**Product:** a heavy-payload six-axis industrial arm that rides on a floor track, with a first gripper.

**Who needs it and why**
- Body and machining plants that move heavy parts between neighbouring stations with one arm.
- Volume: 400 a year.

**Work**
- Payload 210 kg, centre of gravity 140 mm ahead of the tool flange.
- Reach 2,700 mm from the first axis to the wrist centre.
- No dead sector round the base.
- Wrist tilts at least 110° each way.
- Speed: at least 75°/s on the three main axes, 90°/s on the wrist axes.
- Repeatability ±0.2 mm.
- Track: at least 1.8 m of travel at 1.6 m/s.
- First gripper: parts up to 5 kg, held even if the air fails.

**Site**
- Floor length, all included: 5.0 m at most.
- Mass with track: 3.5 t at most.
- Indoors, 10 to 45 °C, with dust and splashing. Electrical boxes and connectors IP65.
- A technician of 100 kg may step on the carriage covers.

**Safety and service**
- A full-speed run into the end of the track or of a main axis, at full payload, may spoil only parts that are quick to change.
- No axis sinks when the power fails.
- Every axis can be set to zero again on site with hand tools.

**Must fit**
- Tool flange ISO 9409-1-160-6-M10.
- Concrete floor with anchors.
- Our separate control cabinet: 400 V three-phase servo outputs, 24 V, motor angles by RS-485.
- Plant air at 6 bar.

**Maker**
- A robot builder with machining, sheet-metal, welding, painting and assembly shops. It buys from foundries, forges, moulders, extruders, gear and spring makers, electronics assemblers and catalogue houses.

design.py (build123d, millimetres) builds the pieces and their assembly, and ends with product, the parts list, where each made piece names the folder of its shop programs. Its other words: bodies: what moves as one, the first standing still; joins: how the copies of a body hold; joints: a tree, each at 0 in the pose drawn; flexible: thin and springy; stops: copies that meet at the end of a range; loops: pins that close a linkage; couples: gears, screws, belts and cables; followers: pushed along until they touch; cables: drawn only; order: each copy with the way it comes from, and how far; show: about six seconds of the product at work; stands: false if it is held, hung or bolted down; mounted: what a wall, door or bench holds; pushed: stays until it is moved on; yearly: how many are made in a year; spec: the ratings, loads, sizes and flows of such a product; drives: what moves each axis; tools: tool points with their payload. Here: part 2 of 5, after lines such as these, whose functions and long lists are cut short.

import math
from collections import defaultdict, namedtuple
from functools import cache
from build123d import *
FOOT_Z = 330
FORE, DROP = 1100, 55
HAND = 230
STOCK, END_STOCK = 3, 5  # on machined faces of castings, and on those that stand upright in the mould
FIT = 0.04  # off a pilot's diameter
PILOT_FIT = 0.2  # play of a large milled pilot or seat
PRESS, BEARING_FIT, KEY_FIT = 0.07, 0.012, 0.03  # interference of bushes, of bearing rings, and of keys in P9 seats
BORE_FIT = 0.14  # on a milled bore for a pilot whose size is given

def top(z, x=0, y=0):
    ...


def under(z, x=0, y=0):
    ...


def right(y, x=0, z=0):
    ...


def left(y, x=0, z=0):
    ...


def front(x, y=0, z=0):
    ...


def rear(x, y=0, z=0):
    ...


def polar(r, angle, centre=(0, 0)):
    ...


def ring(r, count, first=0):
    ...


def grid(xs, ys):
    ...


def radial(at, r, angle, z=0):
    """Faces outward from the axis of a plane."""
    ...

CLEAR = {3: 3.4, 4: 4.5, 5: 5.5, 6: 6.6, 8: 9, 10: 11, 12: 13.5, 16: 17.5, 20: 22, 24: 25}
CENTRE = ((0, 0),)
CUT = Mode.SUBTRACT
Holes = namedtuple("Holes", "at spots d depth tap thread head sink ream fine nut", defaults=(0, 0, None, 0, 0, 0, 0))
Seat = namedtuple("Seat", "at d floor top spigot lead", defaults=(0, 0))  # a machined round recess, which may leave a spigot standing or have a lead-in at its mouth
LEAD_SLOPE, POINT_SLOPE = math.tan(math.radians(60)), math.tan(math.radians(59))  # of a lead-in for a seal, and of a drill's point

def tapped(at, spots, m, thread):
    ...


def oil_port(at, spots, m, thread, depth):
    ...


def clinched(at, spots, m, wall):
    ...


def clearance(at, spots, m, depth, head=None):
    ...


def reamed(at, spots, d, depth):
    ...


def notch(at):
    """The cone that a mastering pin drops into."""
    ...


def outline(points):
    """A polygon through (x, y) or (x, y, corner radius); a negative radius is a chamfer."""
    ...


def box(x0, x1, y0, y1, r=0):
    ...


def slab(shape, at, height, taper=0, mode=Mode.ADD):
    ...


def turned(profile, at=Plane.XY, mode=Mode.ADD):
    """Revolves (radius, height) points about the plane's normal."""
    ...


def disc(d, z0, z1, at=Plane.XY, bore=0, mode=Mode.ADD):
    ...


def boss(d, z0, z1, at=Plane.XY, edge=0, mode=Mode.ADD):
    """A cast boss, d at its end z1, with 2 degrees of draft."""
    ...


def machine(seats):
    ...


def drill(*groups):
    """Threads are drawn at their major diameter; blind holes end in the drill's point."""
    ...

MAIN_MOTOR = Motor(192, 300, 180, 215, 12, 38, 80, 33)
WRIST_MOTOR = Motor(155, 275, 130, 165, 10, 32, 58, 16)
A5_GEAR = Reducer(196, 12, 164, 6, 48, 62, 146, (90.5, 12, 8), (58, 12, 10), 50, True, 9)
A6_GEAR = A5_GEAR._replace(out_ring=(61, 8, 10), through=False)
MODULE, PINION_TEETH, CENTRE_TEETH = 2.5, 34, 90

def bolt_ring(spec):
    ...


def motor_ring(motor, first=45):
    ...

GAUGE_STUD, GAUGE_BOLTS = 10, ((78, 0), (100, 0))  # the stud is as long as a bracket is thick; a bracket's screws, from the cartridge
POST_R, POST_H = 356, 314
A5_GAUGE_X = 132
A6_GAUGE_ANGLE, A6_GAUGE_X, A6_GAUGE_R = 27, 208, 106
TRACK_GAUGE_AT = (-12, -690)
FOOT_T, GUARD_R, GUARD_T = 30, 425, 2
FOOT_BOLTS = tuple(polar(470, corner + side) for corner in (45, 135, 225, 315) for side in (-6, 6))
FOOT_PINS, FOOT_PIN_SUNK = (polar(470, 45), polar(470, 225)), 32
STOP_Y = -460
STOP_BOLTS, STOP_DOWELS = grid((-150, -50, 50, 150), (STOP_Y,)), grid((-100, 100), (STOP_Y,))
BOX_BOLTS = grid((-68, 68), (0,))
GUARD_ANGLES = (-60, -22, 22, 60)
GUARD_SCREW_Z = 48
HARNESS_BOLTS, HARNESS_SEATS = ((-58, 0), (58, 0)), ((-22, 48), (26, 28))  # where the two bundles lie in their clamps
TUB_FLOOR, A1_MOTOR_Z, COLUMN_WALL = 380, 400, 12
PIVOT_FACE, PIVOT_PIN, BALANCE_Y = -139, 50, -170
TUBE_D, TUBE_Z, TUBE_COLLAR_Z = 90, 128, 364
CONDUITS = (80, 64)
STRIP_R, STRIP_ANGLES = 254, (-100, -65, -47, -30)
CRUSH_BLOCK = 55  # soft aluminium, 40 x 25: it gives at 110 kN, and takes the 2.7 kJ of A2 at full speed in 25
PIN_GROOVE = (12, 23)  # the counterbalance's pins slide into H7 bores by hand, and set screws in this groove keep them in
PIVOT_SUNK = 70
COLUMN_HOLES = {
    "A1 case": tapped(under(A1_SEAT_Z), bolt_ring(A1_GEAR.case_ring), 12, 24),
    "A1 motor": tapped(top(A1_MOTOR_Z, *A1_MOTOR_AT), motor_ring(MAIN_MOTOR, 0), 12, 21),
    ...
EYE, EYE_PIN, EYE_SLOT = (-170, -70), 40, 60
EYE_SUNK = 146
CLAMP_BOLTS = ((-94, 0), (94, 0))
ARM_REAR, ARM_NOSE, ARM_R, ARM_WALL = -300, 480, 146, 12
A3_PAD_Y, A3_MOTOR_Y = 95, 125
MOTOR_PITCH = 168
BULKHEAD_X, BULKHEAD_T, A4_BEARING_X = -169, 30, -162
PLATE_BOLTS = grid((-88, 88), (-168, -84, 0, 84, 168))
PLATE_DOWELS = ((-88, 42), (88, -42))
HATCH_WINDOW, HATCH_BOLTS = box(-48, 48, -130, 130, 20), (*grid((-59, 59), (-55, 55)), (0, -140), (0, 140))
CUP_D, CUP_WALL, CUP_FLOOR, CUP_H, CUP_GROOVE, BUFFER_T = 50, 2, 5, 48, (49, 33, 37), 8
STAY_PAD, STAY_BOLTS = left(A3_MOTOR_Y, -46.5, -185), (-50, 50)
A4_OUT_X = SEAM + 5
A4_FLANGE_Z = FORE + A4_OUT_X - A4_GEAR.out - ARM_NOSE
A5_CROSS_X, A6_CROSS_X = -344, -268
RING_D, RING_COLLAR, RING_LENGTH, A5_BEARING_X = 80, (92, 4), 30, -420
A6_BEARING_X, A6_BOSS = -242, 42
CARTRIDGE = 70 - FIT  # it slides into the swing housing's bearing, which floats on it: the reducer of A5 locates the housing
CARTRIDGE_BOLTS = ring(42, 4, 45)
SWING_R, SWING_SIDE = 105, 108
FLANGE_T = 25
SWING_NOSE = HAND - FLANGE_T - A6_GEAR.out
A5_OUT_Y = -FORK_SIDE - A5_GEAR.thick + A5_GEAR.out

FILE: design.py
SWING_HOLES = {
    "A5 carrier": tapped(right(A5_OUT_Y), bolt_ring(A5_GEAR.out_ring), 10, 20),
    "notch": notch(left(SWING_R, A5_GAUGE_X)),
    "bracket": tapped(Plane(radial(front(0), A6_GAUGE_R, A6_GAUGE_ANGLE, A6_GAUGE_X).location * Rot(0, 0, 180)), GAUGE_BOLTS, 6, 12),
    "oil": oil_port(top(SWING_R, 20), CENTRE, 16, 12, 43),
    "A6 case": tapped(front(SWING_NOSE), bolt_ring(A6_GEAR.case_ring), 8, 20),
}
SWING_BEARING, SWING_BEARING_SUNK = 16, 8.5  # the bearing's width, and how deep it lies below the housing's face
SWING_BEARING_Y = SWING_SIDE - SWING_BEARING_SUNK - SWING_BEARING
SWING_GROOVE = Seat(left(SWING_SIDE - SWING_BEARING_SUNK), 103.5, 0, 3.15)  # DIN 472: it keeps the bearing in when the warm housing lets go of it
SWING_SEATS = [
    Seat(right(-SWING_SIDE), 186, 0, 5), Seat(right(-SWING_SIDE), A5_GEAR.carrier + BORE_FIT, -SWING_SIDE - A5_OUT_Y, 0),
    Seat(left(SWING_SIDE), 186, 0, 5), Seat(left(SWING_SIDE), 100 - BEARING_FIT, SWING_BEARING_Y - SWING_SIDE, 0),
    Seat(front(SWING_NOSE), 220, 0, 10), Seat(front(SWING_NOSE), A6_GEAR.body + PILOT_FIT, -8, 0, lead=0.7),
    Seat(left(SWING_BEARING_Y), 90, -11, 0),
]


@cache
def swing_skin():
    with BuildPart() as part:
        turned([(0, -125), (SWING_R, -118, 50), (SWING_R, SWING_NOSE + END_STOCK), (0, SWING_NOSE + END_STOCK)], front(0))
        for face in (right(0), left(0)):
            boss(176, 0, SWING_SIDE + STOCK, face)
        slab(box(-26, 26, -16, 16, 8), radial(front(0), A6_GAUGE_R - 7, A6_GAUGE_ANGLE, 119), 7, 35)
    return part.part


@cache
def swing_room():
    with BuildPart() as part:
        turned([(0, -108), (68, -104, 30), (68, 75, 10), (76, 90, 10), (76, 190), (0, 190)], front(0))
        disc(84, 0, 150, left(0))
    return part.part


@cache
def make_swing_housing():
    with BuildPart() as part:
        add(swing_skin())
        add(swing_room(), mode=CUT)
        machine([*SWING_SEATS, SWING_GROOVE])
        drill(*SWING_HOLES.values())
    return part.part


# ---------------------------------------------------------------- shafts, gears and other round pieces
Key = namedtuple("Key", "width height length sunk")  # DIN 6885
KEY_6, KEY_8, KEY_10 = Key(6, 6, 18, 3.5), Key(8, 5, 18, 3), Key(10, 8, 40, 5)
# profile: (radius, z) all round. ways: broached (key, bore, from, to). seats: milled (key, diameter, middle). Keys lie toward +x.
Round = namedtuple("Round", "profile holes ways seats teeth", defaults=((), (), (), None))
Teeth = namedtuple("Teeth", "module count z0 z1")
BACKLASH = 0.15  # off each wheel: the flanks are hobbed and hardened but not ground


def keyway_top(key, bore):
    return bore / 2 + key.height - key.sunk + 0.3


def keyway(key, bore, z0, z1):
    slab(box(0, keyway_top(key, bore), -key.width / 2, key.width / 2), top(z0), z1 - z0, mode=CUT)


def key_body(key, d, z, mode=Mode.ADD):
    with BuildSketch() as sketch:
        SlotCenterToCenter(key.length - key.width, key.width - KEY_FIT * (mode == CUT))
    slab(sketch.sketch, radial(Plane.XY, d / 2 - key.sunk, 0, z), key.height, mode=mode)


def flank(module, count, backlash):
    """(radius, half angle) up an involute tooth of 20 degrees."""
    pitch = module * count / 2
    base, root, tip = pitch * math.cos(math.radians(20)), pitch - 1.25 * module, pitch + module
    involute = lambda r: math.tan(math.acos(base / max(r, base))) - math.acos(base / max(r, base))
    return [(r, math.degrees((math.pi * module / 2 - backlash) / (2 * pitch) + involute(pitch) - involute(r))) for r in (root + (tip - root) * k / 6 for k in range(7))]


def cut_teeth(teeth):
    side, half = flank(teeth.module, teeth.count, BACKLASH), 180 / teeth.count
    with BuildSketch() as gap:
        with BuildLine():
            a = Spline([polar(r, angle) for r, angle in side])
            b = Spline([polar(r, 2 * half - angle) for r, angle in side])
            Line(a @ 0, b @ 0)
            Polyline(a @ 1, polar(side[-1][0] + 2, half), b @ 1)
        make_face()
    extrude([top(teeth.z0) * Rot(0, 0, 2 * half * k) * gap.face() for k in range(teeth.count)], teeth.z1 - teeth.z0, dir=(0, 0, 1), mode=CUT)


def round_piece(spec):
    with BuildPart() as part:
        turned(spec.profile)
        if spec.teeth:
            cut_teeth(spec.teeth)
        for way in spec.ways:
            keyway(*way)
        for seat in spec.seats:
            key_body(*seat, CUT)
        if spec.holes:
            drill(*spec.holes)
    return part.part


def stepped(outside, inside=(), lead=0.8):
    """The profile of steps (diameter, up to z) from z = 0, with a lead-in at both ends."""
    def side(steps, way):
        points = [(d / 2, z) for (d, end), start in zip(steps, [0, *(z for _, z in steps)]) for z in (start, end)]
        (r0, z0), (r1, z1) = points[0], points[-1]
        return ([(r0 - way * lead, z0), (r0, z0 + lead)] if r0 else []) + points[1:-1] + ([(r1, z1 - lead), (r1 - way * lead, z1)] if r1 else [(0, z1)])
    return side(outside, 1) + (side(inside, -1)[::-1] if inside else [(0, outside[-1][1]), (0, 0)])


def set_screw_hole(hub, z):
    return tapped(radial(Plane.XY, hub / 2, 180, z), CENTRE, 8, 17)


SOCKET_X = ARM_REAR - 12  # where the hubs on the wrist motors begin
SLIDE_T = 12
A5_BELT_X, A4_BELT_X = -230, -200
PULLEY_HUB, PULLEY_FACE, PULLEY_R, PULLEY_TEETH = 11, 22, 35, 28  # HTD 8M
MITRE_TEETH, MITRE_TOE, MITRE_BACK = 26, 25, 50
A5_SPACER, A6_SPACER = A5_CROSS_X - MITRE_BACK - 10 - A5_BEARING_X - 9, A6_CROSS_X - MITRE_BACK - A5_CROSS_X + MITRE_TOE
GEAR_BOLTS = ring(65, 8)
FLANGE_BOLTS = ring(80, 6, 30)  # ISO 9409-1-160-6-M10
GLAND_BOLTS = ring(50, 8, 22.5)
TRACK_MODULE, TRACK_TEETH = 3, 32
PINION_BOLTS, PINION_FACE, PINION_H = ring(28, 8), 27, 44  # M10 of class 12.9 carry 1500 N m by friction; the peak is 672
BARREL_X, HEAD_X, HEAD_T, ROD, ROD_NECK = 150, 440, 78, 465, 95
BORE, BARREL_D, BARREL_SPIGOT, HEAD_BORE = 80, 100, (95, 6), 84  # the piston stays 27 short of the head; its seal passes the head's ports without touching
BARREL = HEAD_X + BARREL_SPIGOT[1] - BARREL_X
GLAND_R, PISTON_R = HEAD_BORE / 2 - 0.05, BORE / 2 - 0.25
PISTON = 60
WIPER_Z = 53
SEAL_GROOVE, SEAL_LIP_R, SEAL_WIDTH = (50, 5, 16), 23.5, 10  # the rod seal snaps in behind a lip, which keeps it there while the cylinder is uncharged
# Grooves: diameter, from, to.
GLAND_GROOVE, CARTRIDGE_GROOVE = (76, 12, 18.5), (65.3, 88, 92)  # for O rings 75 x 5 and 65 x 3
PISTON_GROOVES = ((76.9, 8, 17.7), (64.5, 27.7, 34), (76.9, 44, 53.7))  # guide ring, ISO 7425-1 seal, guide ring
GAUGE_RELIEF = (6, 7.5, GAUGE_STUD)
GAUGE_H, GAUGE_SPRING = 32, (12.7, 16)  # where the spring stands, and its fitted length
GAUGE_TIPS = {"Gauge pin": 3, "Long gauge pin": 21}  # how far each stands out of the stud
SHAFT_SEAL_Z = 87
RING_GROOVE = Seat(top(A5_BEARING_X + 9 - A4_OUT_X), 49.5, 0, 1.85)  # DIN 472
TUBE_LENGTH, TUBE_COLLAR, TUBE_TRACK, LINER = A1_MOTOR_Z - TUBE_Z, TUBE_COLLAR_Z - TUBE_Z, 45, (85, 20)
SEAT_WASHER = 6.4


def groove(r, d, z0, z1):
    return (r, z0), (d / 2, z0), (d / 2, z1), (r, z1)


def pulley_shaft(belt_x):
    shoulder, end = belt_x - PULLEY_HUB - SOCKET_X + SLIDE_T, belt_x + PULLEY_FACE - 0.5 - SOCKET_X + SLIDE_T
    return Round(stepped([(49, 64), (30, shoulder), (20 - FIT / 2, end)], [(32, 54), (0, end)]), (set_screw_hole(49, 22), tapped(top(end), CENTRE, 6, 16)),
                 ((KEY_10, 32, 0, 46),), ((KEY_6, 20, shoulder + 13),))


def headed_pin(d, shank, head, length):
    """The thread in its head takes a puller."""
    return Round(stepped([(d - FIT, PIN_GROOVE[0]), (d - 6, PIN_GROOVE[1]), (d - FIT, shank - 2.5), (d - 1, shank), (head, length)]), (tapped(top(length), CENTRE, 16, 24),))


def clip_grooves(tip):
    return [(2.3, tip + z - 0.7, tip + z) for z in (0.1, sum(GAUGE_SPRING) + 0.6)]


def gauge_pin(tip):
    end = tip + GAUGE_H + 7
    return Round([(0.5, 0), (1.5, 1), *(p for g in clip_grooves(tip) for p in groove(1.5, *g)), (1.5, end - 0.3), (1.2, end), (0, end), (0, 0)])


ROUNDS = {
    "A1 pinion": Round(stepped([(MODULE * (PINION_TEETH + 2), 32), (60, 68)], [(38, 68)]), (set_screw_hole(60, 54),), ((KEY_10, 38, 0, 68),), teeth=Teeth(MODULE, PINION_TEETH, 0, 32)),
    "Centre gear": Round(stepped([(MODULE * (CENTRE_TEETH + 2), 30)], [(110, 30)]), (clearance(top(30), GEAR_BOLTS, 8, 30),), teeth=Teeth(MODULE, CENTRE_TEETH, 0, 30)),
    "Track pinion": Round(stepped([(TRACK_MODULE * (TRACK_TEETH + 2), PINION_FACE), (76, PINION_H)], [(32, PINION_H)]), (clearance(under(0), PINION_BOLTS, 10, PINION_H, (17, 11)),),
                          teeth=Teeth(TRACK_MODULE, TRACK_TEETH, 0, PINION_FACE)),
    "A3 drive shaft": Round(stepped([(58, 86), (38 - FIT / 2, 255)], [(38, 74), (0, 255)]), (set_screw_hole(58, 25),), ((KEY_10, 38, 0, 56),), ((KEY_10, 38, 230),)),
    "A4 pulley shaft": pulley_shaft(A4_BELT_X),
    "A5 pulley shaft": pulley_shaft(A5_BELT_X),
    "Cartridge": Round([(CARTRIDGE / 2 - 1.5, 0), (CARTRIDGE / 2, 4), *groove(CARTRIDGE / 2, *CARTRIDGE_GROOVE),
                        *stepped([(CARTRIDGE, 99), (98, 109)], [(42 - BEARING_FIT, 12), (31, SHAFT_SEAL_Z), (35, 97), (42 - BEARING_FIT, 109)], 0.5)[2:]],
                       (clearance(top(109), CARTRIDGE_BOLTS, 6, 10),)),
    "Cross shaft": Round([(9.2, 0), (10, 0.8), (10, 37.5), (12.5, 37.5), (12.5, 120.5), (11.8, 122.5), (10, 122.5), (10, 167.2), (9.2, 168), (0, 168), (0, 0)],
                         (tapped(under(0), CENTRE, 6, 16), tapped(top(168), CENTRE, 6, 16)), seats=((KEY_6, 20, 12.5), (KEY_6, 20, 150))),
    # the spacers lead the mitre gears' thrust into the bearings behind them
    "A5 spacer": Round(stepped([(35, A5_SPACER)], [(30.2, A5_SPACER)], 0.3)),
    "A6 spacer": Round(stepped([(23.8, A6_SPACER)], [(20.2, A6_SPACER)], 0.3)),
    "Bearing ring": Round(stepped([RING_COLLAR, (RING_D - FIT / 2, RING_LENGTH)], [(42, A5_BEARING_X - A4_OUT_X), (47 - BEARING_FIT, RING_LENGTH)], 0.5)),
    "Tool flange": Round(stepped([(200 - FIT, FLANGE_T + 4)], [(A6_GEAR.carrier, 4), (100, FLANGE_T + 4)]),  # 200 h8 and 100 H7
                         (clearance(top(FLANGE_T + 4), bolt_ring(A6_GEAR.out_ring), 10, FLANGE_T, (18, 11)), tapped(top(FLANGE_T + 4), FLANGE_BOLTS, 10, 33), reamed(top(FLANGE_T + 4), ((80, 0),), 10, 13),
                          notch(radial(top(0), 100, A6_GAUGE_ANGLE + 90, A6_GAUGE_X - HAND + FLANGE_T + 4)))),
    "Centring disc": Round(stepped([(100 - FIT, 8), (25 + FIT, 22)])),
    "Barrel": Round([(BARREL_D / 2 - 2, 0), (BARREL_D / 2, 2), (BARREL_D / 2, HEAD_X - BARREL_X), (BARREL_SPIGOT[0] / 2, HEAD_X - BARREL_X), (BARREL_SPIGOT[0] / 2, BARREL - 1),
                     (BARREL_SPIGOT[0] / 2 - 1, BARREL), (HEAD_BORE / 2, BARREL), (BORE / 2, BARREL - 7), (BORE / 2, 0)]),
    # the room behind the piston breathes through a filter in the side, midway between the two welds
    "Barrel foot": Round(stepped([(99, 60), (BORE - 0.5, 68)]), (oil_port(radial(Plane.XY, 49.5, 180, 30), CENTRE, 16, 12, 28), Holes(top(68), ((-28, 0),), 7, 38))),
    "Gland": Round([(25.5, 0), (GLAND_R - 1.2, 0), (GLAND_R, 2), *groove(GLAND_R, *GLAND_GROOVE), (GLAND_R, 30), (59, 30), (59, 45), (58, 46), (32, 46), (32, 59), (31, 60),
                    (25.5, 60), (25, 59.2), (25, WIPER_Z), (20.05, WIPER_Z), (20.05, SEAL_GROOVE[2]), (SEAL_LIP_R, SEAL_GROOVE[2]), (SEAL_LIP_R, 3.5)],  # the oil presses the rod seal against its shoulder
                   (clearance(top(46), GLAND_BOLTS, 8, 16),)),
    "Piston": Round([(0, 0), (38.5, 0), (PISTON_R, 2), *(p for g in PISTON_GROOVES for p in groove(PISTON_R, *g)), (PISTON_R, PISTON + 3), (38.5, PISTON + 5), (20.05, PISTON + 5), (20.05, PISTON), (0, PISTON)],
                    (tapped(top(PISTON), CENTRE, 20, 34), Holes(under(0), ring(28, 2), 6, 8))),  # blind, so that no oil passes; two holes for a pin spanner
    "Pivot pin": headed_pin(PIVOT_PIN, PIVOT_SUNK + 62, 69, 141),
    "Eye pin": headed_pin(EYE_PIN, EYE_SUNK, 54, 152),
    "Pivot spacer": Round(stepped([(59, 11)], [(PIVOT_PIN + 0.2, 11)], 0.3)),
    "Eye spacer": Round(stepped([(49, 12.5)], [(EYE_PIN + 0.2, 12.5)], 0.3)),
    "Seat washer": Round([(9.5, 0), (15, 5.5 / POINT_SLOPE), (15, SEAT_WASHER), (8.5, SEAT_WASHER), (8.5, 0)]),
    "Crush cup": Round([(CUP_D / 2 - 0.3, 0), (CUP_D / 2, 0.3), *groove(CUP_D / 2, *CUP_GROOVE), (CUP_D / 2, CUP_H), (CUP_D / 2 - CUP_WALL, CUP_H), (CUP_D / 2 - CUP_WALL, CUP_FLOOR), (0, CUP_FLOOR), (0, 0)],
                       (clearance(under(0), CENTRE, 10, CUP_FLOOR),)),
    # a long lead-in and a ground track for the seal; the collar squares it in the column
    "Cable tube": Round([(TUBE_D / 2 - 1.4, 0), (TUBE_D / 2, 6), *stepped([(TUBE_D, TUBE_TRACK), (TUBE_D + 2, TUBE_COLLAR - 4), (98, TUBE_COLLAR), (TUBE_D, TUBE_LENGTH)],
                                                                          [LINER, (84, TUBE_LENGTH - LINER[1]), (LINER[0], TUBE_LENGTH)], 0.4)[2:]]),
    "Tube liner": Round([(41.7, 0), ((LINER[0] + PRESS) / 2, 1.5), ((LINER[0] + PRESS) / 2, LINER[1] - 1), (48, LINER[1] - 1), (48, 27, 3), (39, 27, 5), (39, 0, 2)]),
    "Gauge cartridge": Round([(3.2, 0), (4, 0.8), *groove(4, *GAUGE_RELIEF), (7.5, GAUGE_STUD), (7.5, GAUGE_H - 1), (6.5, GAUGE_H), (0, GAUGE_H), (0, 0)],
                             (Holes(top(GAUGE_H), CENTRE, 6.5, 19), Holes(under(0), CENTRE, 3.1, 14))),
    **{name: gauge_pin(tip) for name, tip in GAUGE_TIPS.items()},
}

# ---------------------------------------------------------------- sawn pieces: the length runs up z
Bar = namedtuple("Bar", "section length holes seats lead", defaults=((), (), None))  # lead: the depth and length of the chamfer at each end
A4_TUBE_X, A5_TUBE_X, A6_ROD_X = A4_BELT_X + 10, A5_BELT_X + 8, SOCKET_X + 54  # rear ends
A4_TUBE = ARM_NOSE + A4_FLANGE_Z + 40 - A4_TUBE_X
A5_TUBE = FORE + A5_CROSS_X - MITRE_TOE - 8 - A5_TUBE_X
A6_ROD, A6_GEAR_SEAT = FORE + A6_BEARING_X + 9 - A6_ROD_X, FORE + A6_CROSS_X - MITRE_TOE - 13 - A6_ROD_X
SHAFT_LEAD = (0.45, 2)
STEADY_GROOVE = (19.2, 553, 573)  # midway between the rod's bearings: steadied there it whirls at about 4700 rpm, and it runs at 3000
ROD_SEAL = (26, 4.5)  # in the front end of the A5 tube
# DIN 471 grooves: a ring on each side of the A4 tube's bearing, and one behind the front bearing of the A5 tube
A4_TUBE_GROOVES = [(42.5, z, z + 1.85) for z in (A4_BEARING_X - A4_TUBE_X - 1.85, A4_BEARING_X - A4_TUBE_X + 16)]
A5_TUBE_GROOVE = (28.6, FORE + A5_BEARING_X - A5_TUBE_X - 1.6, FORE + A5_BEARING_X - A5_TUBE_X)
# A1's trailing stop: the column's lug pushes a slider along two rods, which also tie the ears together; at either end of its travel the lug still covers 22 of its face
STOP_SPAN, STOP_ROD, STOP_RODS, STOP_T = 470, 30, (156, 206), 25
SLIDER, SLIDER_T, SLIDER_Z, SLIDER_H = 60, 45, 197, 130
CRUSH_TUBE, CRUSH_WALL, CRUSH_LENGTH, BUFFER_RING = 40, 2.5, 98, 4  # 6063-T6, at each end of the upper rod: it folds at about 54 kN (68 at first) and takes A1's 3.8 kJ in 70
SECTION, SECTIONS = 1040, (-1560, -520, 520, 1560)  # the bed's welded sections: each goes on the mill's table, and is levelled on six feet of its own
TRACK, GAUGE, TRAVEL = SECTION * len(SECTIONS), 294, (-785, 1325)
PLATE_STOCK, PLATE_T = 40, 39.2  # cut from levelled, pre-ground plate, and ground again
GUIDE_H, RAIL_H, RAIL_HALF, RACK_H = 55, 29, 17, 35
BEAM_H, PAD_STOCK, PAD_T, PAD_RIB = 180, 25, 22, 3  # the pads are milled after welding, all but a rib that lines up rail or rack
BEAM_TOP = FOOT_Z - PLATE_T - GUIDE_H
BED_Z = BEAM_TOP - PAD_T - BEAM_H
PAD_BOLTS = range(-480, 481, 80)
RAIL_BOLTS = tuple((0, middle + y) for middle in SECTIONS for y in PAD_BOLTS)
RACK_BOLTS = RAIL_BOLTS[::2]  # the rack comes drilled to order, so that all pads are alike
TREAD_TAPS = grid((-29, 29), (-400, 400))
TREAD_BOLTS = tuple((math.copysign(GAUGE / 2, x) - x, y + way * SECTION / 2) for way in (-1, 1) for x, y in TREAD_TAPS)
TIE_X, TROUGH_X, CHAIN_X, EARTH_X = -GAUGE - 62, 635, 580, 435
CHAIN_BOLTS = grid((-35, 35), (0,))
TROUGH_BOLTS = (*grid((95, 140), (0,)), *((CHAIN_X - TROUGH_X + x, y) for x, y in CHAIN_BOLTS))
FEET = grid((-GAUGE - 80, GAUGE + 80), (-440, 150, 440))
WEAR_BOLTS = (-432, -144, 144, 432)
GUIDE_X, GUIDE_BOLTS = 60, (-432, -288, -144, 144, 288, 432)
DECK_Z, DECK_LEFT, DECK_RIGHT, DECK_FRONT = FOOT_Z + 25, -1060, 685, -1160
BEARER_X, BEARERS, STUBS = DECK_LEFT + 15, (-1040, -600), (-350, -100, 150)
BEARER_BOLTS, BEARER_TAPS, STUB_BOLTS, STUB_TAPS = (-520, 0, 410), (-1010, -760, 500, 660), (-535, -480), (-1010, -700)
HOOD_LEFT, HOOD_RIGHT, HOOD_FRONT, HOOD_SIDE, HOOD_SLANT, HOOD_Z = -660, 158, -1125, 700, 70, 622
FRONT_BOLTS, SIDE_BOLTS, ANGLE_BOLT = (-370, 0, 370), (-280, 0, 280), 150
HOOD_RIBS, HOOD_RIB_H, HOOD_POSTS = (-930, -740), 40, grid((-392, 305), BEARERS[1:])  # the posts end 1 above the deck, over a bearer
BOX_W, BOX_D, BOX_H, BOX_WALL, BOX_ENTRY = 200, 160, 120, 4, 52
POWER_SOCKETS = (-48, 0, 48)


def along(face, places, origin=0):
    """Holes in a sawn piece's face at y = face, at places along its length."""
    return Plane((0, face, 0), (-1, 0, 0), (0, 1, 0)), tuple((0, z - origin) for z in places)

def bearer(length, bolts, taps):
    return Bar({"type": "rect", "w": 50, "h": 25}, length, (Holes(*along(12.5, bolts, BEARER_X), CLEAR[8], 25, sink=18.3), tapped(*along(12.5, taps, BEARER_X), 6, 10)))


def hood_angle(bolts):
    half = bolts[-1] + 20
    return Bar({"type": "angle", "w": 30, "h": 30, "wall": 4}, 2 * half, (clearance(along(4, ())[0], ((-18, half - ANGLE_BOLT), (-18, half + ANGLE_BOLT)), 6, 4), clinched(rear(0, 18, half), tuple((0, z) for z in bolts), 6, 4)))


BARS = {
    # the three drive shafts are cut from shafting that is sold ground to h6
    "A4 tube": Bar({"type": "tube", "d": 45, "wall": 5}, A4_TUBE, (), ((KEY_8, 45, 11), (KEY_8, 45, A4_TUBE - 15)), SHAFT_LEAD),
    "A5 tube": Bar({"type": "tube", "d": 30, "wall": 4}, A5_TUBE, (Holes(top(A5_TUBE), CENTRE, ROD_SEAL[0] - 0.5, ROD_SEAL[1]),), ((KEY_8, 30, 11), (KEY_8, 30, A5_TUBE - 17)), SHAFT_LEAD),
    "A6 rod": Bar({"type": "round", "d": 20}, A6_ROD, (), ((KEY_6, 20, 13), (KEY_6, 20, A6_GEAR_SEAT)), SHAFT_LEAD),
    "Piston rod": Bar({"type": "round", "d": 40}, ROD, (tapped(under(0), CENTRE, 20, 34), tapped(top(ROD), CENTRE, 20, 34)), lead=(1.5, 1.5 * LEAD_SLOPE)),
    "Crush tube": Bar({"type": "tube", "d": CRUSH_TUBE, "wall": CRUSH_WALL}, CRUSH_LENGTH),
    "Crush block": Bar({"type": "rect", "w": 40, "h": 25}, CRUSH_BLOCK, (Holes(*along(12.5, (CRUSH_BLOCK / 2,)), CLEAR[6], 25, sink=13.8),)),
    "Gauge post": Bar({"type": "round", "d": 20}, POST_H, (notch(top(POST_H)),)),
    "Jack block": Bar({"type": "rect", "w": 20, "h": 20}, 60, (clearance(*along(10, (10, 50)), 8, 20), tapped(front(10, -1, 30), CENTRE, 8, 21))),
    "Stop rod": Bar({"type": "round", "d": STOP_ROD}, STOP_SPAN, (tapped(under(0), CENTRE, 12, 24), tapped(top(STOP_SPAN), CENTRE, 12, 24))),
    "Stop slider": Bar({"type": "rect", "w": SLIDER_T, "h": SLIDER_H}, SLIDER, (Holes(top(SLIDER), tuple((0, z - SLIDER_Z) for z in STOP_RODS), STOP_ROD + 0.5, SLIDER),)),
    "Beam": Bar({"type": "box", "w": 100, "h": BEAM_H, "wall": 8, "r": 12}, SECTION),
    "Rail pad": Bar({"type": "rect", "w": 70, "h": PAD_STOCK}, SECTION, (tapped(*along(PAD_T - PAD_STOCK / 2, PAD_BOLTS, -SECTION / 2), 8, 15),
                                                                         tapped(left(PAD_T - PAD_STOCK / 2, 0, SECTION / 2), TREAD_TAPS, 6, 10))),
    "Tie": Bar({"type": "rect", "w": 100, "h": 20}, 1160, (tapped(*along(10, (EARTH_X, *(TROUGH_X + x for x, _ in TROUGH_BOLTS)), TIE_X), 6, 22),)),
    "Foot block": Bar({"type": "rect", "w": 60, "h": 60}, 50, (Holes(top(50), CENTRE, 22.5, 58, 24, 53, fine=1.5),)),
    "Chain guide": Bar({"type": "angle", "w": 30, "h": 60, "wall": 4}, SECTION - 2, (clearance(left(4, 18, SECTION / 2 - 1), grid((0,), GUIDE_BOLTS), 6, 4),)),
    "Wear strip": Bar({"type": "rect", "w": 10, "h": 30}, SECTION - 2, (tapped(front(5, 0, SECTION / 2 - 1), grid((0,), WEAR_BOLTS), 6, 11),)),
    "Box": Bar({"type": "box", "w": BOX_W, "h": BOX_D, "wall": BOX_WALL, "r": 8}, BOX_H,
               (Holes(right(-BOX_D / 2, 0, 63), CENTRE, BOX_ENTRY, BOX_WALL), tapped(right(-BOX_D / 2, -70, 30), CENTRE, 6, BOX_WALL + 1),
                tapped(left(BOX_D / 2, 0, 45), grid(POWER_SOCKETS, (0,)), 6, BOX_WALL + 1))),
    "Bearer": bearer(1720, BEARER_BOLTS, BEARER_TAPS),
    "Stub bearer": bearer(590, STUB_BOLTS, STUB_TAPS),
    "Front angle": hood_angle(FRONT_BOLTS),
    "Side angle": hood_angle(SIDE_BOLTS),
    "Hood rib": Bar({"type": "rect", "w": 8, "h": HOOD_RIB_H}, HOOD_RIGHT - HOOD_LEFT - 8),
    "Hood post": Bar({"type": "round", "d": 20}, HOOD_Z - DECK_Z - 4),
}


def sawn_piece(spec):
    size = spec.section
    with BuildPart() as part:
        with BuildSketch():
            if "d" in size:
                Circle(size["d"] / 2)
                if "wall" in size:
                    Circle(size["d"] / 2 - size["wall"], mode=CUT)
            elif size["type"] == "angle":
                Rectangle(size["w"], size["h"], align=Align.MIN)
                with Locations((size["wall"], size["wall"])):
                    Rectangle(size["w"], size["h"], align=Align.MIN, mode=CUT)
            elif size["type"] == "box":
                RectangleRounded(size["w"], size["h"], size["r"])
                offset(amount=-size["wall"], mode=CUT)
            else:
                Rectangle(size["w"], size["h"])
        extrude(amount=spec.length)
        for end in (under(0), top(spec.length)) if spec.lead else ():
            turned([(size["d"] / 2 - spec.lead[0], 0), (size["d"] / 2 + spec.lead[0], -2 * spec.lead[1]), (size["d"] / 2 + spec.lead[0], 0)], end, CUT)
        for seat in spec.seats:
            key_body(*seat, CUT)
        if spec.holes:
            drill(*spec.holes)
    return part.part


@cache
def make_a4_tube():
    with BuildPart() as part:
        add(sawn_piece(BARS["A4 tube"]))
        for d, z0, z1 in A4_TUBE_GROOVES:
            disc(47, z0, z1, bore=d, mode=CUT)
    return part.part


@cache
def make_a5_tube():
    with BuildPart() as part:
        add(sawn_piece(BARS["A5 tube"]))
        disc(ROD_SEAL[0], A5_TUBE - ROD_SEAL[1], A5_TUBE, mode=CUT)
        disc(32, *A5_TUBE_GROOVE[1:], bore=A5_TUBE_GROOVE[0], mode=CUT)
    return part.part


@cache
def make_a6_rod():
    with BuildPart() as part:
        add(sawn_piece(BARS["A6 rod"]))
        disc(22, *STEADY_GROOVE[1:], bore=STEADY_GROOVE[0], mode=CUT)
    return part.part


@cache
def make_rail_pad():
    with BuildPart() as part:
        add(sawn_piece(BARS["Rail pad"]))
        for x0, x1 in ((-40, RAIL_HALF), (RAIL_HALF + PAD_RIB, 40)):
            slab(box(x0, x1, PAD_T - PAD_STOCK / 2, PAD_STOCK), top(0), SECTION, mode=CUT)
    return part.part


# ---------------------------------------------------------------- plate and sheet
# The sheet lies from z = 0 to t. folds: {edge of the outline, anticlockwise: height over all, negative downward}, inner radius t. windows: outlines.
# short: what the flanges lack at each end.
Sheet = namedtuple("Sheet", "points t holes folds windows short", defaults=((), {}, (), 0))


def flange(points, t, edge):
    """The outer face of the flange on that edge: x runs along it from its middle, y is the sheet's z."""
    a, b = Vector(points[edge][:2]), Vector(points[(edge + 1) % len(points)][:2])
    out = (b - a).normalized().cross(Vector(0, 0, 1))
    return Plane((a + b) / 2 + out * 2 * t, b - a, out)


def row(xs, y):
    return grid(xs, (y,))


def sheet_piece(spec):
    t = spec.t
    with BuildPart() as part:
        slab(spec.points, Plane.XY, t)
        for edge, height in spec.folds.items():
            face, length = flange(spec.points, t, edge), math.dist(spec.points[edge][:2], spec.points[(edge + 1) % len(spec.points)][:2])
            way = math.copysign(1, height)
            with BuildSketch(Plane(face.origin - face.z_dir * 2 * t + Vector(0, 0, t / 2 + 1.5 * t * way), face.z_dir, face.z_dir.cross(Vector(0, 0, way)))):
                Circle(2 * t)
                Circle(t, mode=CUT)
                Rectangle(2 * t, 2 * t, align=(Align.MIN, Align.MAX), mode=Mode.INTERSECT)
                with Locations((t, 0)):
                    Rectangle(t, abs(height) - 2 * t, align=Align.MIN)
            extrude(amount=length / 2 - spec.short, both=True)
        for window in spec.windows:
            slab(window, Plane.XY, t, mode=CUT)
        if spec.holes:
            drill(*spec.holes)
    return part.part


def strip_outline():
    with BuildSketch() as sketch:
        SlotArc(Edge.make_circle(STRIP_R, start_angle=-106, end_angle=-24), 52)
    return sketch.sketch


CLAMP_H = 52


def clamp_outline(half, seats):
    """One of two like halves, which squeeze the conduits or bundles by 1 when they meet."""
    with BuildSketch() as sketch:
        add(outline(box(-half, half, 0, CLAMP_H, 3)))
        for x, d in seats:
            with Locations((x, CLAMP_H + 0.5)):
                Circle(d / 2, mode=CUT)
    return sketch.sketch


ZERO_Z = 331
ZERO_SCREWS = row((-11, 11), ZERO_Z)  # a bright plate on the shield's crest: the lug stands behind it at half a turn of A1


def shield_outline():
    half = STOP_SPAN / 2 + STOP_T
    with BuildSketch() as sketch:
        add(outline([(-190, FOOT_T), (190, FOOT_T), (half, 110), (half, 272, 6), (-half, 272, 6), (-half, 110)]))
        with BuildLine():
            dome = ThreePointArc((215, 232), (0, 312), (-215, 232))
            Line(dome @ 1, dome @ 0)
        make_face()
        add(outline(box(-58, 58, 280, ZERO_Z + 13, 4)))
    return sketch.sketch


RACK_PITCH_X = 15
DRIVE_AT = (RACK_PITCH_X + TRACK_MODULE * TRACK_TEETH / 2, -850)
DRIVE_HOLE = 113  # the gearbox swings about a dowel to set the pinion's mesh, and a jack screw backs it
DRIVE_BOLTS, DRIVE_DOWEL, JACK_AT = grid((-50, 50), (-82, 82)), ((0, 82),), (86, -70)
# A lubricator behind the hood feeds the eight guide blocks, and a felt pinion that runs in the rack, through steel lines under the plate
LUBE_AT, LUBE_BOLTS, LINE_PITCH, LINE_DROP = (130, -700), grid((-46, 46), (-38, 38)), 11, 4
LUBE_OUTLETS = [LINE_PITCH * k for k in range(-4, 5)]
LINE_CLIPS, CLIP_BOLTS = grid([way * (LUBE_AT[0] + 1.5 * LINE_PITCH) for way in (-1, 1)], (-400, 350)), row((-28, 28), 0)
FELT_TEETH = 18
FELT_AT = (RACK_PITCH_X + TRACK_MODULE * FELT_TEETH / 2, DRIVE_AT[1] - 14 * math.pi * TRACK_MODULE)
PLATE = [(-560, -1080, 40), (-130, -1080, 20), (-130, DECK_FRONT + 2, 10), (130, DECK_FRONT + 2, 10), (130, -1080, 20), (450, -1080, 40), (450, 630, 40), (-560, 630, 40)]  # its nose backs the skirt at the buffers
BLOCKS = grid((-GAUGE, GAUGE), (-530, -230, 230, 530))
TRACK_BUFFERS, BUFFER_BOLTS = row((-70, 70), FOOT_Z - 20), grid((-35, 35), (-35, 35))
BLOCK_BOLTS = grid((-25, 25), (-36, 36))
TROUGH = box(-160, 160, 1 - SECTION / 2, SECTION / 2 - 1)
DECK = [(DECK_LEFT, DECK_FRONT), (DECK_RIGHT, DECK_FRONT), (DECK_RIGHT, -440), (275, -440, 5), (275, -515, 10), (-275, -515, 10), (-275, -440, 5), (-460, -440, 20), (-460, 270, 5), (DECK_LEFT, 270)]
HOOD = [(HOOD_LEFT, HOOD_FRONT), (HOOD_RIGHT, HOOD_FRONT), polar(HOOD_SIDE, HOOD_SLANT, (HOOD_RIGHT, HOOD_FRONT)), (370, -460, 5), (182, -725, 20), (-241, -725, 20), (-392, -480, 5),
        polar(HOOD_SIDE, HOOD_SLANT, (HOOD_LEFT, HOOD_FRONT))]
HOOD_WALLS = {0: FRONT_BOLTS, 1: SIDE_BOLTS, 7: SIDE_BOLTS}
WALL_H = HOOD_Z - DECK_Z - 3
SKIRT_BOLTS = (-800, -420, 0, 420, 820)
EAR_AT, EAR_BOLTS = (DECK_RIGHT, DECK_FRONT + 10), ((-25, 30), (-25, 190))
BOX, BOX_MOUTH = box(-BOX_W / 2, BOX_W / 2, -BOX_D / 2, BOX_D / 2, 8), box(-84, 84, -64, 64, 4)
BOX_T, RIM_T, GASKET_T, LID_T = 3, 6, 2, 6
LID_Z, LID_BOLTS = BOX_T + BOX_H + RIM_T + 0.8 * GASKET_T, (*grid((-90, 90), (-70, 0, 70)), *grid((-24, 24), (-75, 75)))  # at most 70 apart all round
LID_SOCKETS = {"Box lid": POWER_SOCKETS, "Data lid": (0,)}
TRACK_SOCKETS = row((-67.5, -22.5, 22.5, 67.5), 100)
CHAIN_ENDS, CHAIN_BEND, CHAIN_R, CHAIN_W, CHAIN_H = (SECTIONS[2], 590), -320, 120, 170, 50
DRIVER_BOLTS = grid((-190, -155), (-25, 10))
STRAP_X, STRAP_BOLTS = -63, grid((-32, 32), (-18, 18))
PLATE_END, SLIDE_BOLTS, JACK_BOLTS, JACKS = 263, grid((-88, 88), (-46, 46)), row((-24, 24), -10), (-40, 40)
BOARD_SIZE, BOARD_BOLTS, BOARD_Z = (160, 100), grid((-74, 0, 74), (-44, 44)), 16
BOARD_PORTS = dict(zip(("track", "A1", "A2", "A3", "A4", "A5", "A6"), row(range(-60, 61, 20), 18)))
BOARD_INLET = (-37, 41)
SOCKET_BOLTS = grid((-16, 16), (-65, 65))  # heavy-duty connector, size 24 B
LATCH_X, VALVE_X = -365, 320
TOOL_GUIDE = under(0, VALVE_X + 20, 10)
STAY_T = 6
STAY = [(-127, A3_MOTOR_Y + 2 * STAY_T), (34, A3_MOTOR_Y + 2 * STAY_T), (24, 500, 8), (-8, 500, 8), (-8, 367, 10), (-272, 545, 20), (-272, 615, 8), (-335, 615, 8), (-335, 453, 30), (-70, 282, 15), (-124, 236, 15)]
SADDLES, SADDLE_BOLTS = ((8, 445), (-304, 560)), ((0, -42), (0, 42))


def angle_place(edge):
    """Where the angle under a hood wall lies on the deck."""
    face = flange(HOOD, 3, edge)
    return Plane(face.origin - face.x_dir * (HOOD_WALLS[edge][-1] + 20) + Vector(0, 0, 3), -face.z_dir, face.x_dir)


def hood_wall(width, bolts, *more):
    return Sheet(box(-width / 2, width / 2, 0, WALL_H, 3), 2, (clearance(top(2), grid(bolts, (18, WALL_H - 18)), 6, 2), *more))


def socket_taps(t, spots):
    return tapped(top(t), tuple((x + u, y + v) for x, y in spots for u, v in SOCKET_BOLTS), 4, t + 1)


def lid(xs):
    return Sheet(BOX, LID_T, (clearance(top(LID_T), LID_BOLTS, 4, LID_T), socket_taps(LID_T, row(xs, 0))), windows=[box(x - 17.5, x + 17.5, -56, 56, 2) for x in xs])


SHEETS = {
    "Carriage plate": Sheet(PLATE, PLATE_T, (
        tapped(top(PLATE_T), FOOT_BOLTS, 24, 46), reamed(top(PLATE_T), FOOT_PINS, 20, 42),
        Holes(top(PLATE_T), tuple((x + u, y + v) for x, y in BLOCKS for u, v in BLOCK_BOLTS), CLEAR[8], 40, sink=18.3),
        tapped(top(PLATE_T, *DRIVE_AT), DRIVE_BOLTS, 12, 24), reamed(top(PLATE_T, *DRIVE_AT), DRIVE_DOWEL, 12, 19),
        tapped(Plane((*TRACK_GAUGE_AT, 0), (0, 1, 0), (0, 0, -1)), GAUGE_BOLTS, 6, 12), tapped(top(PLATE_T, CHAIN_X, CHAIN_ENDS[1]), DRIVER_BOLTS, 8, 18),
        tapped(top(PLATE_T, *DRIVE_AT), grid(JACK_AT[:1], (JACK_AT[1] - 20, JACK_AT[1] + 20)), 8, 18), tapped(top(PLATE_T), (*grid(BEARER_BOLTS, BEARERS), *grid(STUB_BOLTS, STUBS)), 8, 18),
        Holes(top(PLATE_T), (DRIVE_AT,), DRIVE_HOLE, 40), Holes(top(PLATE_T), CENTRE, 580, 40), Holes(top(PLATE_T), (TRACK_GAUGE_AT,), 50, 40),
        tapped(top(PLATE_T, *LUBE_AT), LUBE_BOLTS, 6, 14), tapped(under(0, *FELT_AT), CENTRE, 10, 18), tapped(under(0), tuple((x + u, -y) for x, y in LINE_CLIPS for u, _ in CLIP_BOLTS), 6, 12)),
        windows=(box(-480, -70, -990, -660, 40), box(220, 380, -990, -660, 40), box(LUBE_AT[0] - 53, LUBE_AT[0] + 53, LUBE_AT[1] - 26, LUBE_AT[1] + 26, 10))),
    "Tread": Sheet(box(-126, 126, 1 - SECTION, SECTION - 1, 3), 3, (clearance(top(3), TREAD_BOLTS, 6, 3),)),
    "Trough": Sheet(TROUGH, 2, (clearance(top(2), TROUGH_BOLTS[:2], 6, 2), clinched(top(2), grid((GUIDE_X,), GUIDE_BOLTS), 6, 2), clearance(flange(TROUGH, 2, 3), row(WEAR_BOLTS, 45), 6, 2),
                                clearance(top(2), (*TROUGH_BOLTS[2:], *((STRAP_X + x, math.copysign(SECTION / 2, y) - y) for x, y in STRAP_BOLTS)), 6, 2)), {1: 70, 3: 70}),
    "Trough strap": Sheet(box(-50, 50, -30, 30, 4), 6, (tapped(top(6), STRAP_BOLTS, 6, 8),)),
    "Bulkhead": Sheet(box(50 - GAUGE / 2, GAUGE / 2 - 50, -75, 75), 10, (clearance(top(10), ((-45, -35), (45, 35)), 16, 10),)),
    "Chain driver": Sheet(box(-205, 60, -40, 25, 8), 6, (clearance(top(6), CHAIN_BOLTS, 6, 6), clearance(top(6), DRIVER_BOLTS, 8, 6))),
    "Socket plate": Sheet(box(-91, 91, -15, 175, 4), 6, (clearance(top(6), CHAIN_BOLTS, 6, 6), socket_taps(6, TRACK_SOCKETS))),
    "Deck": Sheet(DECK, 3, (clearance(top(3), (*grid(BEARER_TAPS, BEARERS), *grid(STUB_TAPS, STUBS)), 6, 3), clinched(flange(DECK, 3, 0), row(SKIRT_BOLTS, -17), 6, 3),
                            clinched(top(3), tuple(tuple(angle_place(edge).from_local_coords((18, 0, z)))[:2] for edge, bolts in HOOD_WALLS.items() for z in (bolts[-1] + 20 - ANGLE_BOLT, bolts[-1] + 20 + ANGLE_BOLT)), 6, 3),
                            clinched(top(3, *EAR_AT), EAR_BOLTS, 6, 3)), {0: -32, 1: -80, 9: -80}, (box(-400, 190, -975, -650, 20),)),
    "Skirt": Sheet(box((DECK_LEFT - DECK_RIGHT) / 2 - 6, (DECK_RIGHT - DECK_LEFT) / 2 + 6, -80, 3, 3), 2, (clearance(top(2), row(SKIRT_BOLTS, -17), 6, 2),)),
    "Deck ear": Sheet(box(-45, 85, 0, 220), 2, (clearance(top(2), EAR_BOLTS, 6, 2), Holes(top(2), ((-25, 110),), 16, 2)), {0: 36, 1: 36}),
    "Hood top": Sheet(HOOD, 3, tuple(clinched(flange(HOOD, 3, edge), row(bolts, -18), 6, 3) for edge, bolts in HOOD_WALLS.items()), dict.fromkeys(HOOD_WALLS, -34), short=25),
    "Hood front": hood_wall(HOOD_RIGHT - HOOD_LEFT + 8, FRONT_BOLTS, Holes(top(2), ((LATCH_X, WALL_H - 75),), 22, 2), clinched(top(2), row((LATCH_X - 20, LATCH_X + 20), WALL_H - 75), 4, 2),
                            clinched(top(2), row((275, 365), WALL_H - 46), 6, 2)),
    "Hood side": hood_wall(HOOD_SIDE, SIDE_BOLTS, clinched(top(2), grid((185,), (50, 100)), 6, 2)),
    "Box floor": Sheet(BOX, BOX_T, (clearance(top(BOX_T), BOX_BOLTS, 8, BOX_T), Holes(top(BOX_T), BOARD_BOLTS, 4.2, BOX_T))),
    "Box rim": Sheet(BOX, RIM_T, (tapped(top(RIM_T), LID_BOLTS, 4, RIM_T + 1),), windows=(BOX_MOUTH,)),
    "Box gasket": Sheet(BOX, GASKET_T, (clearance(top(GASKET_T), LID_BOLTS, 4, GASKET_T),), windows=(BOX_MOUTH,)),
    **{name: lid(xs) for name, xs in LID_SOCKETS.items()},
    "Gauge bracket": Sheet(box(-10, 110, -10, 10, 4), GAUGE_STUD, (tapped(top(GAUGE_STUD), CENTRE, 8, GAUGE_STUD + 2), clearance(top(GAUGE_STUD), GAUGE_BOLTS, 6, GAUGE_STUD))),
    "Stop shield": Sheet(shield_outline(), STOP_T, (tapped(top(STOP_T), ZERO_SCREWS, 6, 12),)),  # ears and foot are welded to it right through
    "Zero plate": Sheet(box(-58, 58, ZERO_Z - 13, ZERO_Z + 13, 4), 3, (clearance(top(3), ZERO_SCREWS, 6, 3),)),
    "Stop foot": Sheet(box(-185, 185, -25, 22), 20, (clearance(top(20, 0, -STOP_Y), STOP_BOLTS, 16, 20), reamed(top(20, 0, -STOP_Y), STOP_DOWELS, 12.07, 22))),
    "Stop ear": Sheet([(-25, 112), (30, 126, 8), (30, 282, 8), (-25, 282)], STOP_T, (clearance(top(STOP_T), grid((0,), STOP_RODS), 12, STOP_T),)),
    "Cable stay": Sheet(STAY, STAY_T, (clearance(flange(STAY, STAY_T, 0), row(STAY_BOLTS, 32), 8, STAY_T), tapped(top(STAY_T), tuple((x + u, y + v) for x, y in SADDLES for u, v in SADDLE_BOLTS), 6, 8)), {0: 50}),
    "Belt flange": Sheet(Circle(PULLEY_R + 4), 2.5, (clearance(top(2.5), CENTRE, 6, 2.5),)),
    "End plate": Sheet([(-GAUGE - 56, 30, 6), (GAUGE + 56, 30, 6), (GAUGE + 56, 230, 6), (160, 230, 15), (125, 365, 20), (-125, 365, 20), (-160, 230, 15), (-GAUGE - 56, 230, 6)], 25,
                       (Holes(top(25), TRACK_BUFFERS, 66, 25), tapped(top(25), tuple((x + u, y + v) for x, y in TRACK_BUFFERS for u, v in BUFFER_BOLTS), 10, 27))),
    "Shoulder strip": Sheet(strip_outline(), 10, (clearance(top(10), COLUMN_HOLES["strip"].spots, 6, 10),)),
    "Conduit clamp": Sheet(clamp_outline(108, zip((-38, 46), CONDUITS)), 25, (clearance(right(0, 0, 12.5), CLAMP_BOLTS, 8, CLAMP_H),)),
    "Harness clamp": Sheet(clamp_outline(70, HARNESS_SEATS), 25, (clearance(right(0, 0, 12.5), HARNESS_BOLTS, 8, CLAMP_H),)),
    "Motor plate": Sheet(box(-100, 100, -PLATE_END, PLATE_END, 50), 20, (
        Holes(top(20), PLATE_BOLTS, CLEAR[8], 20, sink=18.3), reamed(top(20), CENTRE, WRIST_MOTOR.pilot, 20), Holes(top(20), grid((0,), (-MOTOR_PITCH, MOTOR_PITCH)), 110, 20),
        tapped(top(20), motor_ring(WRIST_MOTOR), 10, 23), reamed(top(20), PLATE_DOWELS, 10.07, 22),
        tapped(top(20), tuple((x, y + way * MOTOR_PITCH) for way in (-1, 1) for x, y in SLIDE_BOLTS), 8, 22),
        *(tapped(Plane(Rot(0, 0, half) * left(PLATE_END).location), JACK_BOLTS, 6, 16) for half in (0, 180)))),
    # two screws through the jack plate draw the slide, with its motor, outward to tension the belt
    "Motor slide": Sheet(box(-100, 100, -78, 78, 12), SLIDE_T, (Holes(top(SLIDE_T), CENTRE, WRIST_MOTOR.pilot + 0.3, SLIDE_T), tapped(top(SLIDE_T), motor_ring(WRIST_MOTOR), 10, SLIDE_T + 2),
                                                                tapped(left(78, 0, SLIDE_T / 2), row(JACKS, 0), 6, 16)),
                         windows=[box(x - 4.5, x + 4.5, y - 8, y + 12, 4) for x, y in SLIDE_BOLTS]),
    "Jack plate": Sheet(box(-48, 48, -34, 0, 4), 6, (clearance(top(6), JACK_BOLTS, 6, 6), clearance(top(6), row(JACKS, -20 - SLIDE_T / 2), 6, 6))),
    "Arm hatch": Sheet(box(-69, 69, -149, 149, 30), 3, (clearance(top(3), HATCH_BOLTS, 6, 3),)),
    "Tool plate": Sheet([(-140, -55, 15), (-70, -98, 30), (90, -98, 30), (380, -70, 20), (380, 70, 20), (90, 98, 30), (-70, 98, 30), (-140, 55, 15)], 15, (
        clearance(top(15), FLANGE_BOLTS, 10, 15), reamed(top(15), ((80, 0),), 10, 17), tapped(top(15), grid((-112, 132), (-14, 14)), 8, 18), tapped(top(15), grid((VALVE_X - 45, VALVE_X + 45), (-45, 45)), 6, 17),
        tapped(TOOL_GUIDE, CENTRE, 8, 17), reamed(top(15), CENTRE, 25, 17))),
}
GUARD_ARC, GUARD_TOP = 179.5, 278
GUARD_HOLES = [*((a, GUARD_SCREW_Z, 8) for a in GUARD_ANGLES), (-75.5, 98, 66), (75.5, 98, 66)]  # angle, height, diameter
GUARD_NUTS = [clinched(radial(top(0), GUARD_R, a, 253), CENTRE, 6, GUARD_T) for a in (-63, 63)]


@cache
def make_guard():
    with BuildPart() as part:
        with BuildSketch(Plane.XZ.rotated((0, 0, -GUARD_ARC / 2))):
            add(outline(box(GUARD_R - GUARD_T, GUARD_R, FOOT_T + 1, GUARD_TOP)))
        revolve(revolution_arc=GUARD_ARC)
        drill(*[Holes(radial(top(0), GUARD_R, a, z), CENTRE, d, 5) for a, z, d in GUARD_HOLES], *(h._replace(depth=5) for h in GUARD_NUTS))
    return part.part


# ---------------------------------------------------------------- milled pieces
Block = namedtuple("Block", "points t holes seats", defaults=((),))
FLASK_Z, PASSAGE_X = 150, 24
EYE_BEARING, PIVOT_WIDTH, EYE_WIDTH, ROD_EYE_T = 80, 40, 28, 48


def bearing_seats(t, width):
    """A shoulder, the bore, and the groove of a DIN 472 ring."""
    return Seat(top(t), EYE_BEARING - 8, -t - 0.5, 0), Seat(top(t), EYE_BEARING - BEARING_FIT, -(t + width) / 2, 0, lead=0.6), Seat(top((t + width) / 2), 83.5, 0, 2.65)


BLOCKS_MILLED = {
    "Cylinder eye": Block([(-62, -62, 61), (45, -62, 40), (90, -38), (90, 38), (45, 62, 40), (-62, 62, 61)], 60, (Holes(left(62, 0, 30), CENTRE, 5, 23, 6, 8),), bearing_seats(60, PIVOT_WIDTH)),
    "Rod eye": Block([(-54, -54, 53), (30, -54, 40), (ROD_NECK, -24), (ROD_NECK, 24), (30, 54, 40), (-54, 54, 53)], ROD_EYE_T,
                     (Holes(left(54, 0, ROD_EYE_T / 2), CENTRE, 5, 15, 6, 8), tapped(front(ROD_NECK, 0, ROD_EYE_T / 2), CENTRE, 20, 34)), bearing_seats(ROD_EYE_T, EYE_WIDTH)),
    "Cylinder head": Block(box(-60, 60, -60, 178, 12), HEAD_T, (
        tapped(top(HEAD_T), GLAND_BOLTS, 8, 18), oil_port(under(0, 0, FLASK_Z), CENTRE, 20, 22, 28), oil_port(left(178, 0, PASSAGE_X), CENTRE, 16, 12, 140),
        oil_port(rear(-60, 0, PASSAGE_X), CENTRE, 12, 16, 24), oil_port(rear(-60, 85, PASSAGE_X), CENTRE, 16, 12, 60),
        oil_port(front(60, 115, PASSAGE_X), CENTRE, 16, 12, 60)),  # ports after ISO 9974-1
        (Seat(top(HEAD_T), HEAD_BORE, -HEAD_T - 0.5, 0, lead=1.5), Seat(under(0), BARREL_SPIGOT[0] + BORE_FIT, -BARREL_SPIGOT[1], 0))),
    "Finger": Block([(-22, 0), (22, 0), (22, 14, 2), (-4, 14, 8), (-8, 62, 3), (-22, 62)], 50, (clearance(left(14, 10, 25), ((0, -14), (0, 14)), 6, 14),)),
}


def milled_piece(spec):
    with BuildPart() as part:
        slab(spec.points, Plane.XY, spec.t)
        machine(spec.seats)
        drill(*spec.holes)
    return part.part


@cache
def make_resolver_board():
    with BuildPart() as part:
        Box(*BOARD_SIZE, 1.6, align=(Align.CENTER, Align.CENTER, Align.MIN))
        drill(Holes(top(1.6), BOARD_BOLTS, 3.2, 1.6))
    return part.part


def make_a1_pinion():
    return round_piece(ROUNDS["A1 pinion"])


def make_centre_gear():
    return round_piece(ROUNDS["Centre gear"])


def make_track_pinion():
    return round_piece(ROUNDS["Track pinion"])


def make_a3_drive_shaft():
    return round_piece(ROUNDS["A3 drive shaft"])


def make_a4_pulley_shaft():
    return round_piece(ROUNDS["A4 pulley shaft"])


def make_a5_pulley_shaft():
    return round_piece(ROUNDS["A5 pulley shaft"])


def make_cartridge():
    return round_piece(ROUNDS["Cartridge"])


def make_cross_shaft():
    return round_piece(ROUNDS["Cross shaft"])


@cache
def make_bearing_ring():
    with BuildPart() as part:
        add(round_piece(ROUNDS["Bearing ring"]))
        machine([RING_GROOVE])
    return part.part


def make_a5_spacer():
    return round_piece(ROUNDS["A5 spacer"])


def make_a6_spacer():
    return round_piece(ROUNDS["A6 spacer"])


def make_tool_flange():
    return round_piece(ROUNDS["Tool flange"])


def make_barrel_foot():
    return round_piece(ROUNDS["Barrel foot"])


@cache
def make_gland():
    with BuildPart() as part:
        add(round_piece(ROUNDS["Gland"]))
        disc(*SEAL_GROOVE, mode=CUT)
    return part.part


def make_piston():
    return round_piece(ROUNDS["Piston"])


def make_pivot_pin():
    return round_piece(ROUNDS["Pivot pin"])


def make_eye_pin():
    return round_piece(ROUNDS["Eye pin"])


def make_gauge_cartridge():
    return round_piece(ROUNDS["Gauge cartridge"])


def make_centring_disc():
    return round_piece(ROUNDS["Centring disc"])


def make_barrel():
    return round_piece(ROUNDS["Barrel"])


def make_pivot_spacer():
    return round_piece(ROUNDS["Pivot spacer"])


def make_eye_spacer():
    return round_piece(ROUNDS["Eye spacer"])


def make_seat_washer():
    return round_piece(ROUNDS["Seat washer"])


def make_tube_liner():
    return round_piece(ROUNDS["Tube liner"])


def make_gauge_pin():
    return round_piece(ROUNDS["Gauge pin"])


def make_long_gauge_pin():
    return round_piece(ROUNDS["Long gauge pin"])


def make_gauge_spring():
    return make_ring(5.5, 4.5, 0, GAUGE_SPRING[1])


def make_cable_tube():
    return round_piece(ROUNDS["Cable tube"])


def make_piston_rod():
    return sawn_piece(BARS["Piston rod"])


def make_stop_rod():
    return sawn_piece(BARS["Stop rod"])


def make_tie():
    return sawn_piece(BARS["Tie"])


def make_foot_block():
    return sawn_piece(BARS["Foot block"])


def make_bearer():
    return sawn_piece(BARS["Bearer"])


def make_stub_bearer():
    return sawn_piece(BARS["Stub bearer"])


def make_front_angle():
    return sawn_piece(BARS["Front angle"])


def make_side_angle():
    return sawn_piece(BARS["Side angle"])


def make_hood_rib():
    return sawn_piece(BARS["Hood rib"])


def make_hood_post():
    return sawn_piece(BARS["Hood post"])


def make_crush_tube():
    return sawn_piece(BARS["Crush tube"])


def make_crush_cup():
    return round_piece(ROUNDS["Crush cup"])


def make_zero_plate():
    return sheet_piece(SHEETS["Zero plate"])


def make_crush_block():
    return sawn_piece(BARS["Crush block"])


def make_gauge_post():
    return sawn_piece(BARS["Gauge post"])


def make_jack_block():
    return sawn_piece(BARS["Jack block"])


def make_beam():
    return sawn_piece(BARS["Beam"])


def make_chain_guide():
    return sawn_piece(BARS["Chain guide"])


def make_wear_strip():
    return sawn_piece(BARS["Wear strip"])


def make_carriage_plate():
    return sheet_piece(SHEETS["Carriage plate"])


def make_tread():
    return sheet_piece(SHEETS["Tread"])


def make_trough():
    return sheet_piece(SHEETS["Trough"])


def make_deck():
    return sheet_piece(SHEETS["Deck"])


def make_skirt():
    return sheet_piece(SHEETS["Skirt"])


def make_deck_ear():
    return sheet_piece(SHEETS["Deck ear"])


def make_hood_top():
    return sheet_piece(SHEETS["Hood top"])


def make_hood_front():
    return sheet_piece(SHEETS["Hood front"])


def make_hood_side():
    return sheet_piece(SHEETS["Hood side"])


def make_box():
    return sawn_piece(BARS["Box"])


def make_box_lid():
    return sheet_piece(SHEETS["Box lid"])


def make_stop_shield():
    return sheet_piece(SHEETS["Stop shield"])


def make_stop_foot():
    return sheet_piece(SHEETS["Stop foot"])


def make_stop_ear():
    return sheet_piece(SHEETS["Stop ear"])


def make_cable_stay():
    return sheet_piece(SHEETS["Cable stay"])


def make_belt_flange():
    return sheet_piece(SHEETS["Belt flange"])


def make_end_plate():
    return sheet_piece(SHEETS["End plate"])

def make_shoulder_strip():
    return sheet_piece(SHEETS["Shoulder strip"])


def make_conduit_clamp():
    return sheet_piece(SHEETS["Conduit clamp"])


def make_motor_plate():
    return sheet_piece(SHEETS["Motor plate"])


def make_tool_plate():
    return sheet_piece(SHEETS["Tool plate"])


def make_trough_strap():
    return sheet_piece(SHEETS["Trough strap"])


def make_bulkhead():
    return sheet_piece(SHEETS["Bulkhead"])


def make_chain_driver():
    return sheet_piece(SHEETS["Chain driver"])


def make_socket_plate():
    return sheet_piece(SHEETS["Socket plate"])


def make_box_floor():
    return sheet_piece(SHEETS["Box floor"])


def make_box_rim():
    return sheet_piece(SHEETS["Box rim"])


def make_box_gasket():
    return sheet_piece(SHEETS["Box gasket"])


def make_data_lid():
    return sheet_piece(SHEETS["Data lid"])


def make_gauge_bracket():
    return sheet_piece(SHEETS["Gauge bracket"])


def make_harness_clamp():
    return sheet_piece(SHEETS["Harness clamp"])


def make_motor_slide():
    return sheet_piece(SHEETS["Motor slide"])


def make_jack_plate():
    return sheet_piece(SHEETS["Jack plate"])


def make_arm_hatch():
    return sheet_piece(SHEETS["Arm hatch"])


def make_cylinder_eye():
    return milled_piece(BLOCKS_MILLED["Cylinder eye"])


def make_rod_eye():
    return milled_piece(BLOCKS_MILLED["Rod eye"])


def make_cylinder_head():
    return milled_piece(BLOCKS_MILLED["Cylinder head"])


def make_stop_slider():
    return sawn_piece(BARS["Stop slider"])


def make_finger():
    return milled_piece(BLOCKS_MILLED["Finger"])


# ---------------------------------------------------------------- bought drives
def socket_place(motor, k):
    return left(motor.side / 2 + 22, (-24, 24)[k], 45 - motor.length)


def socket_thread(motor, k):
    return 40 if motor is MAIN_MOTOR and k == 0 else 23
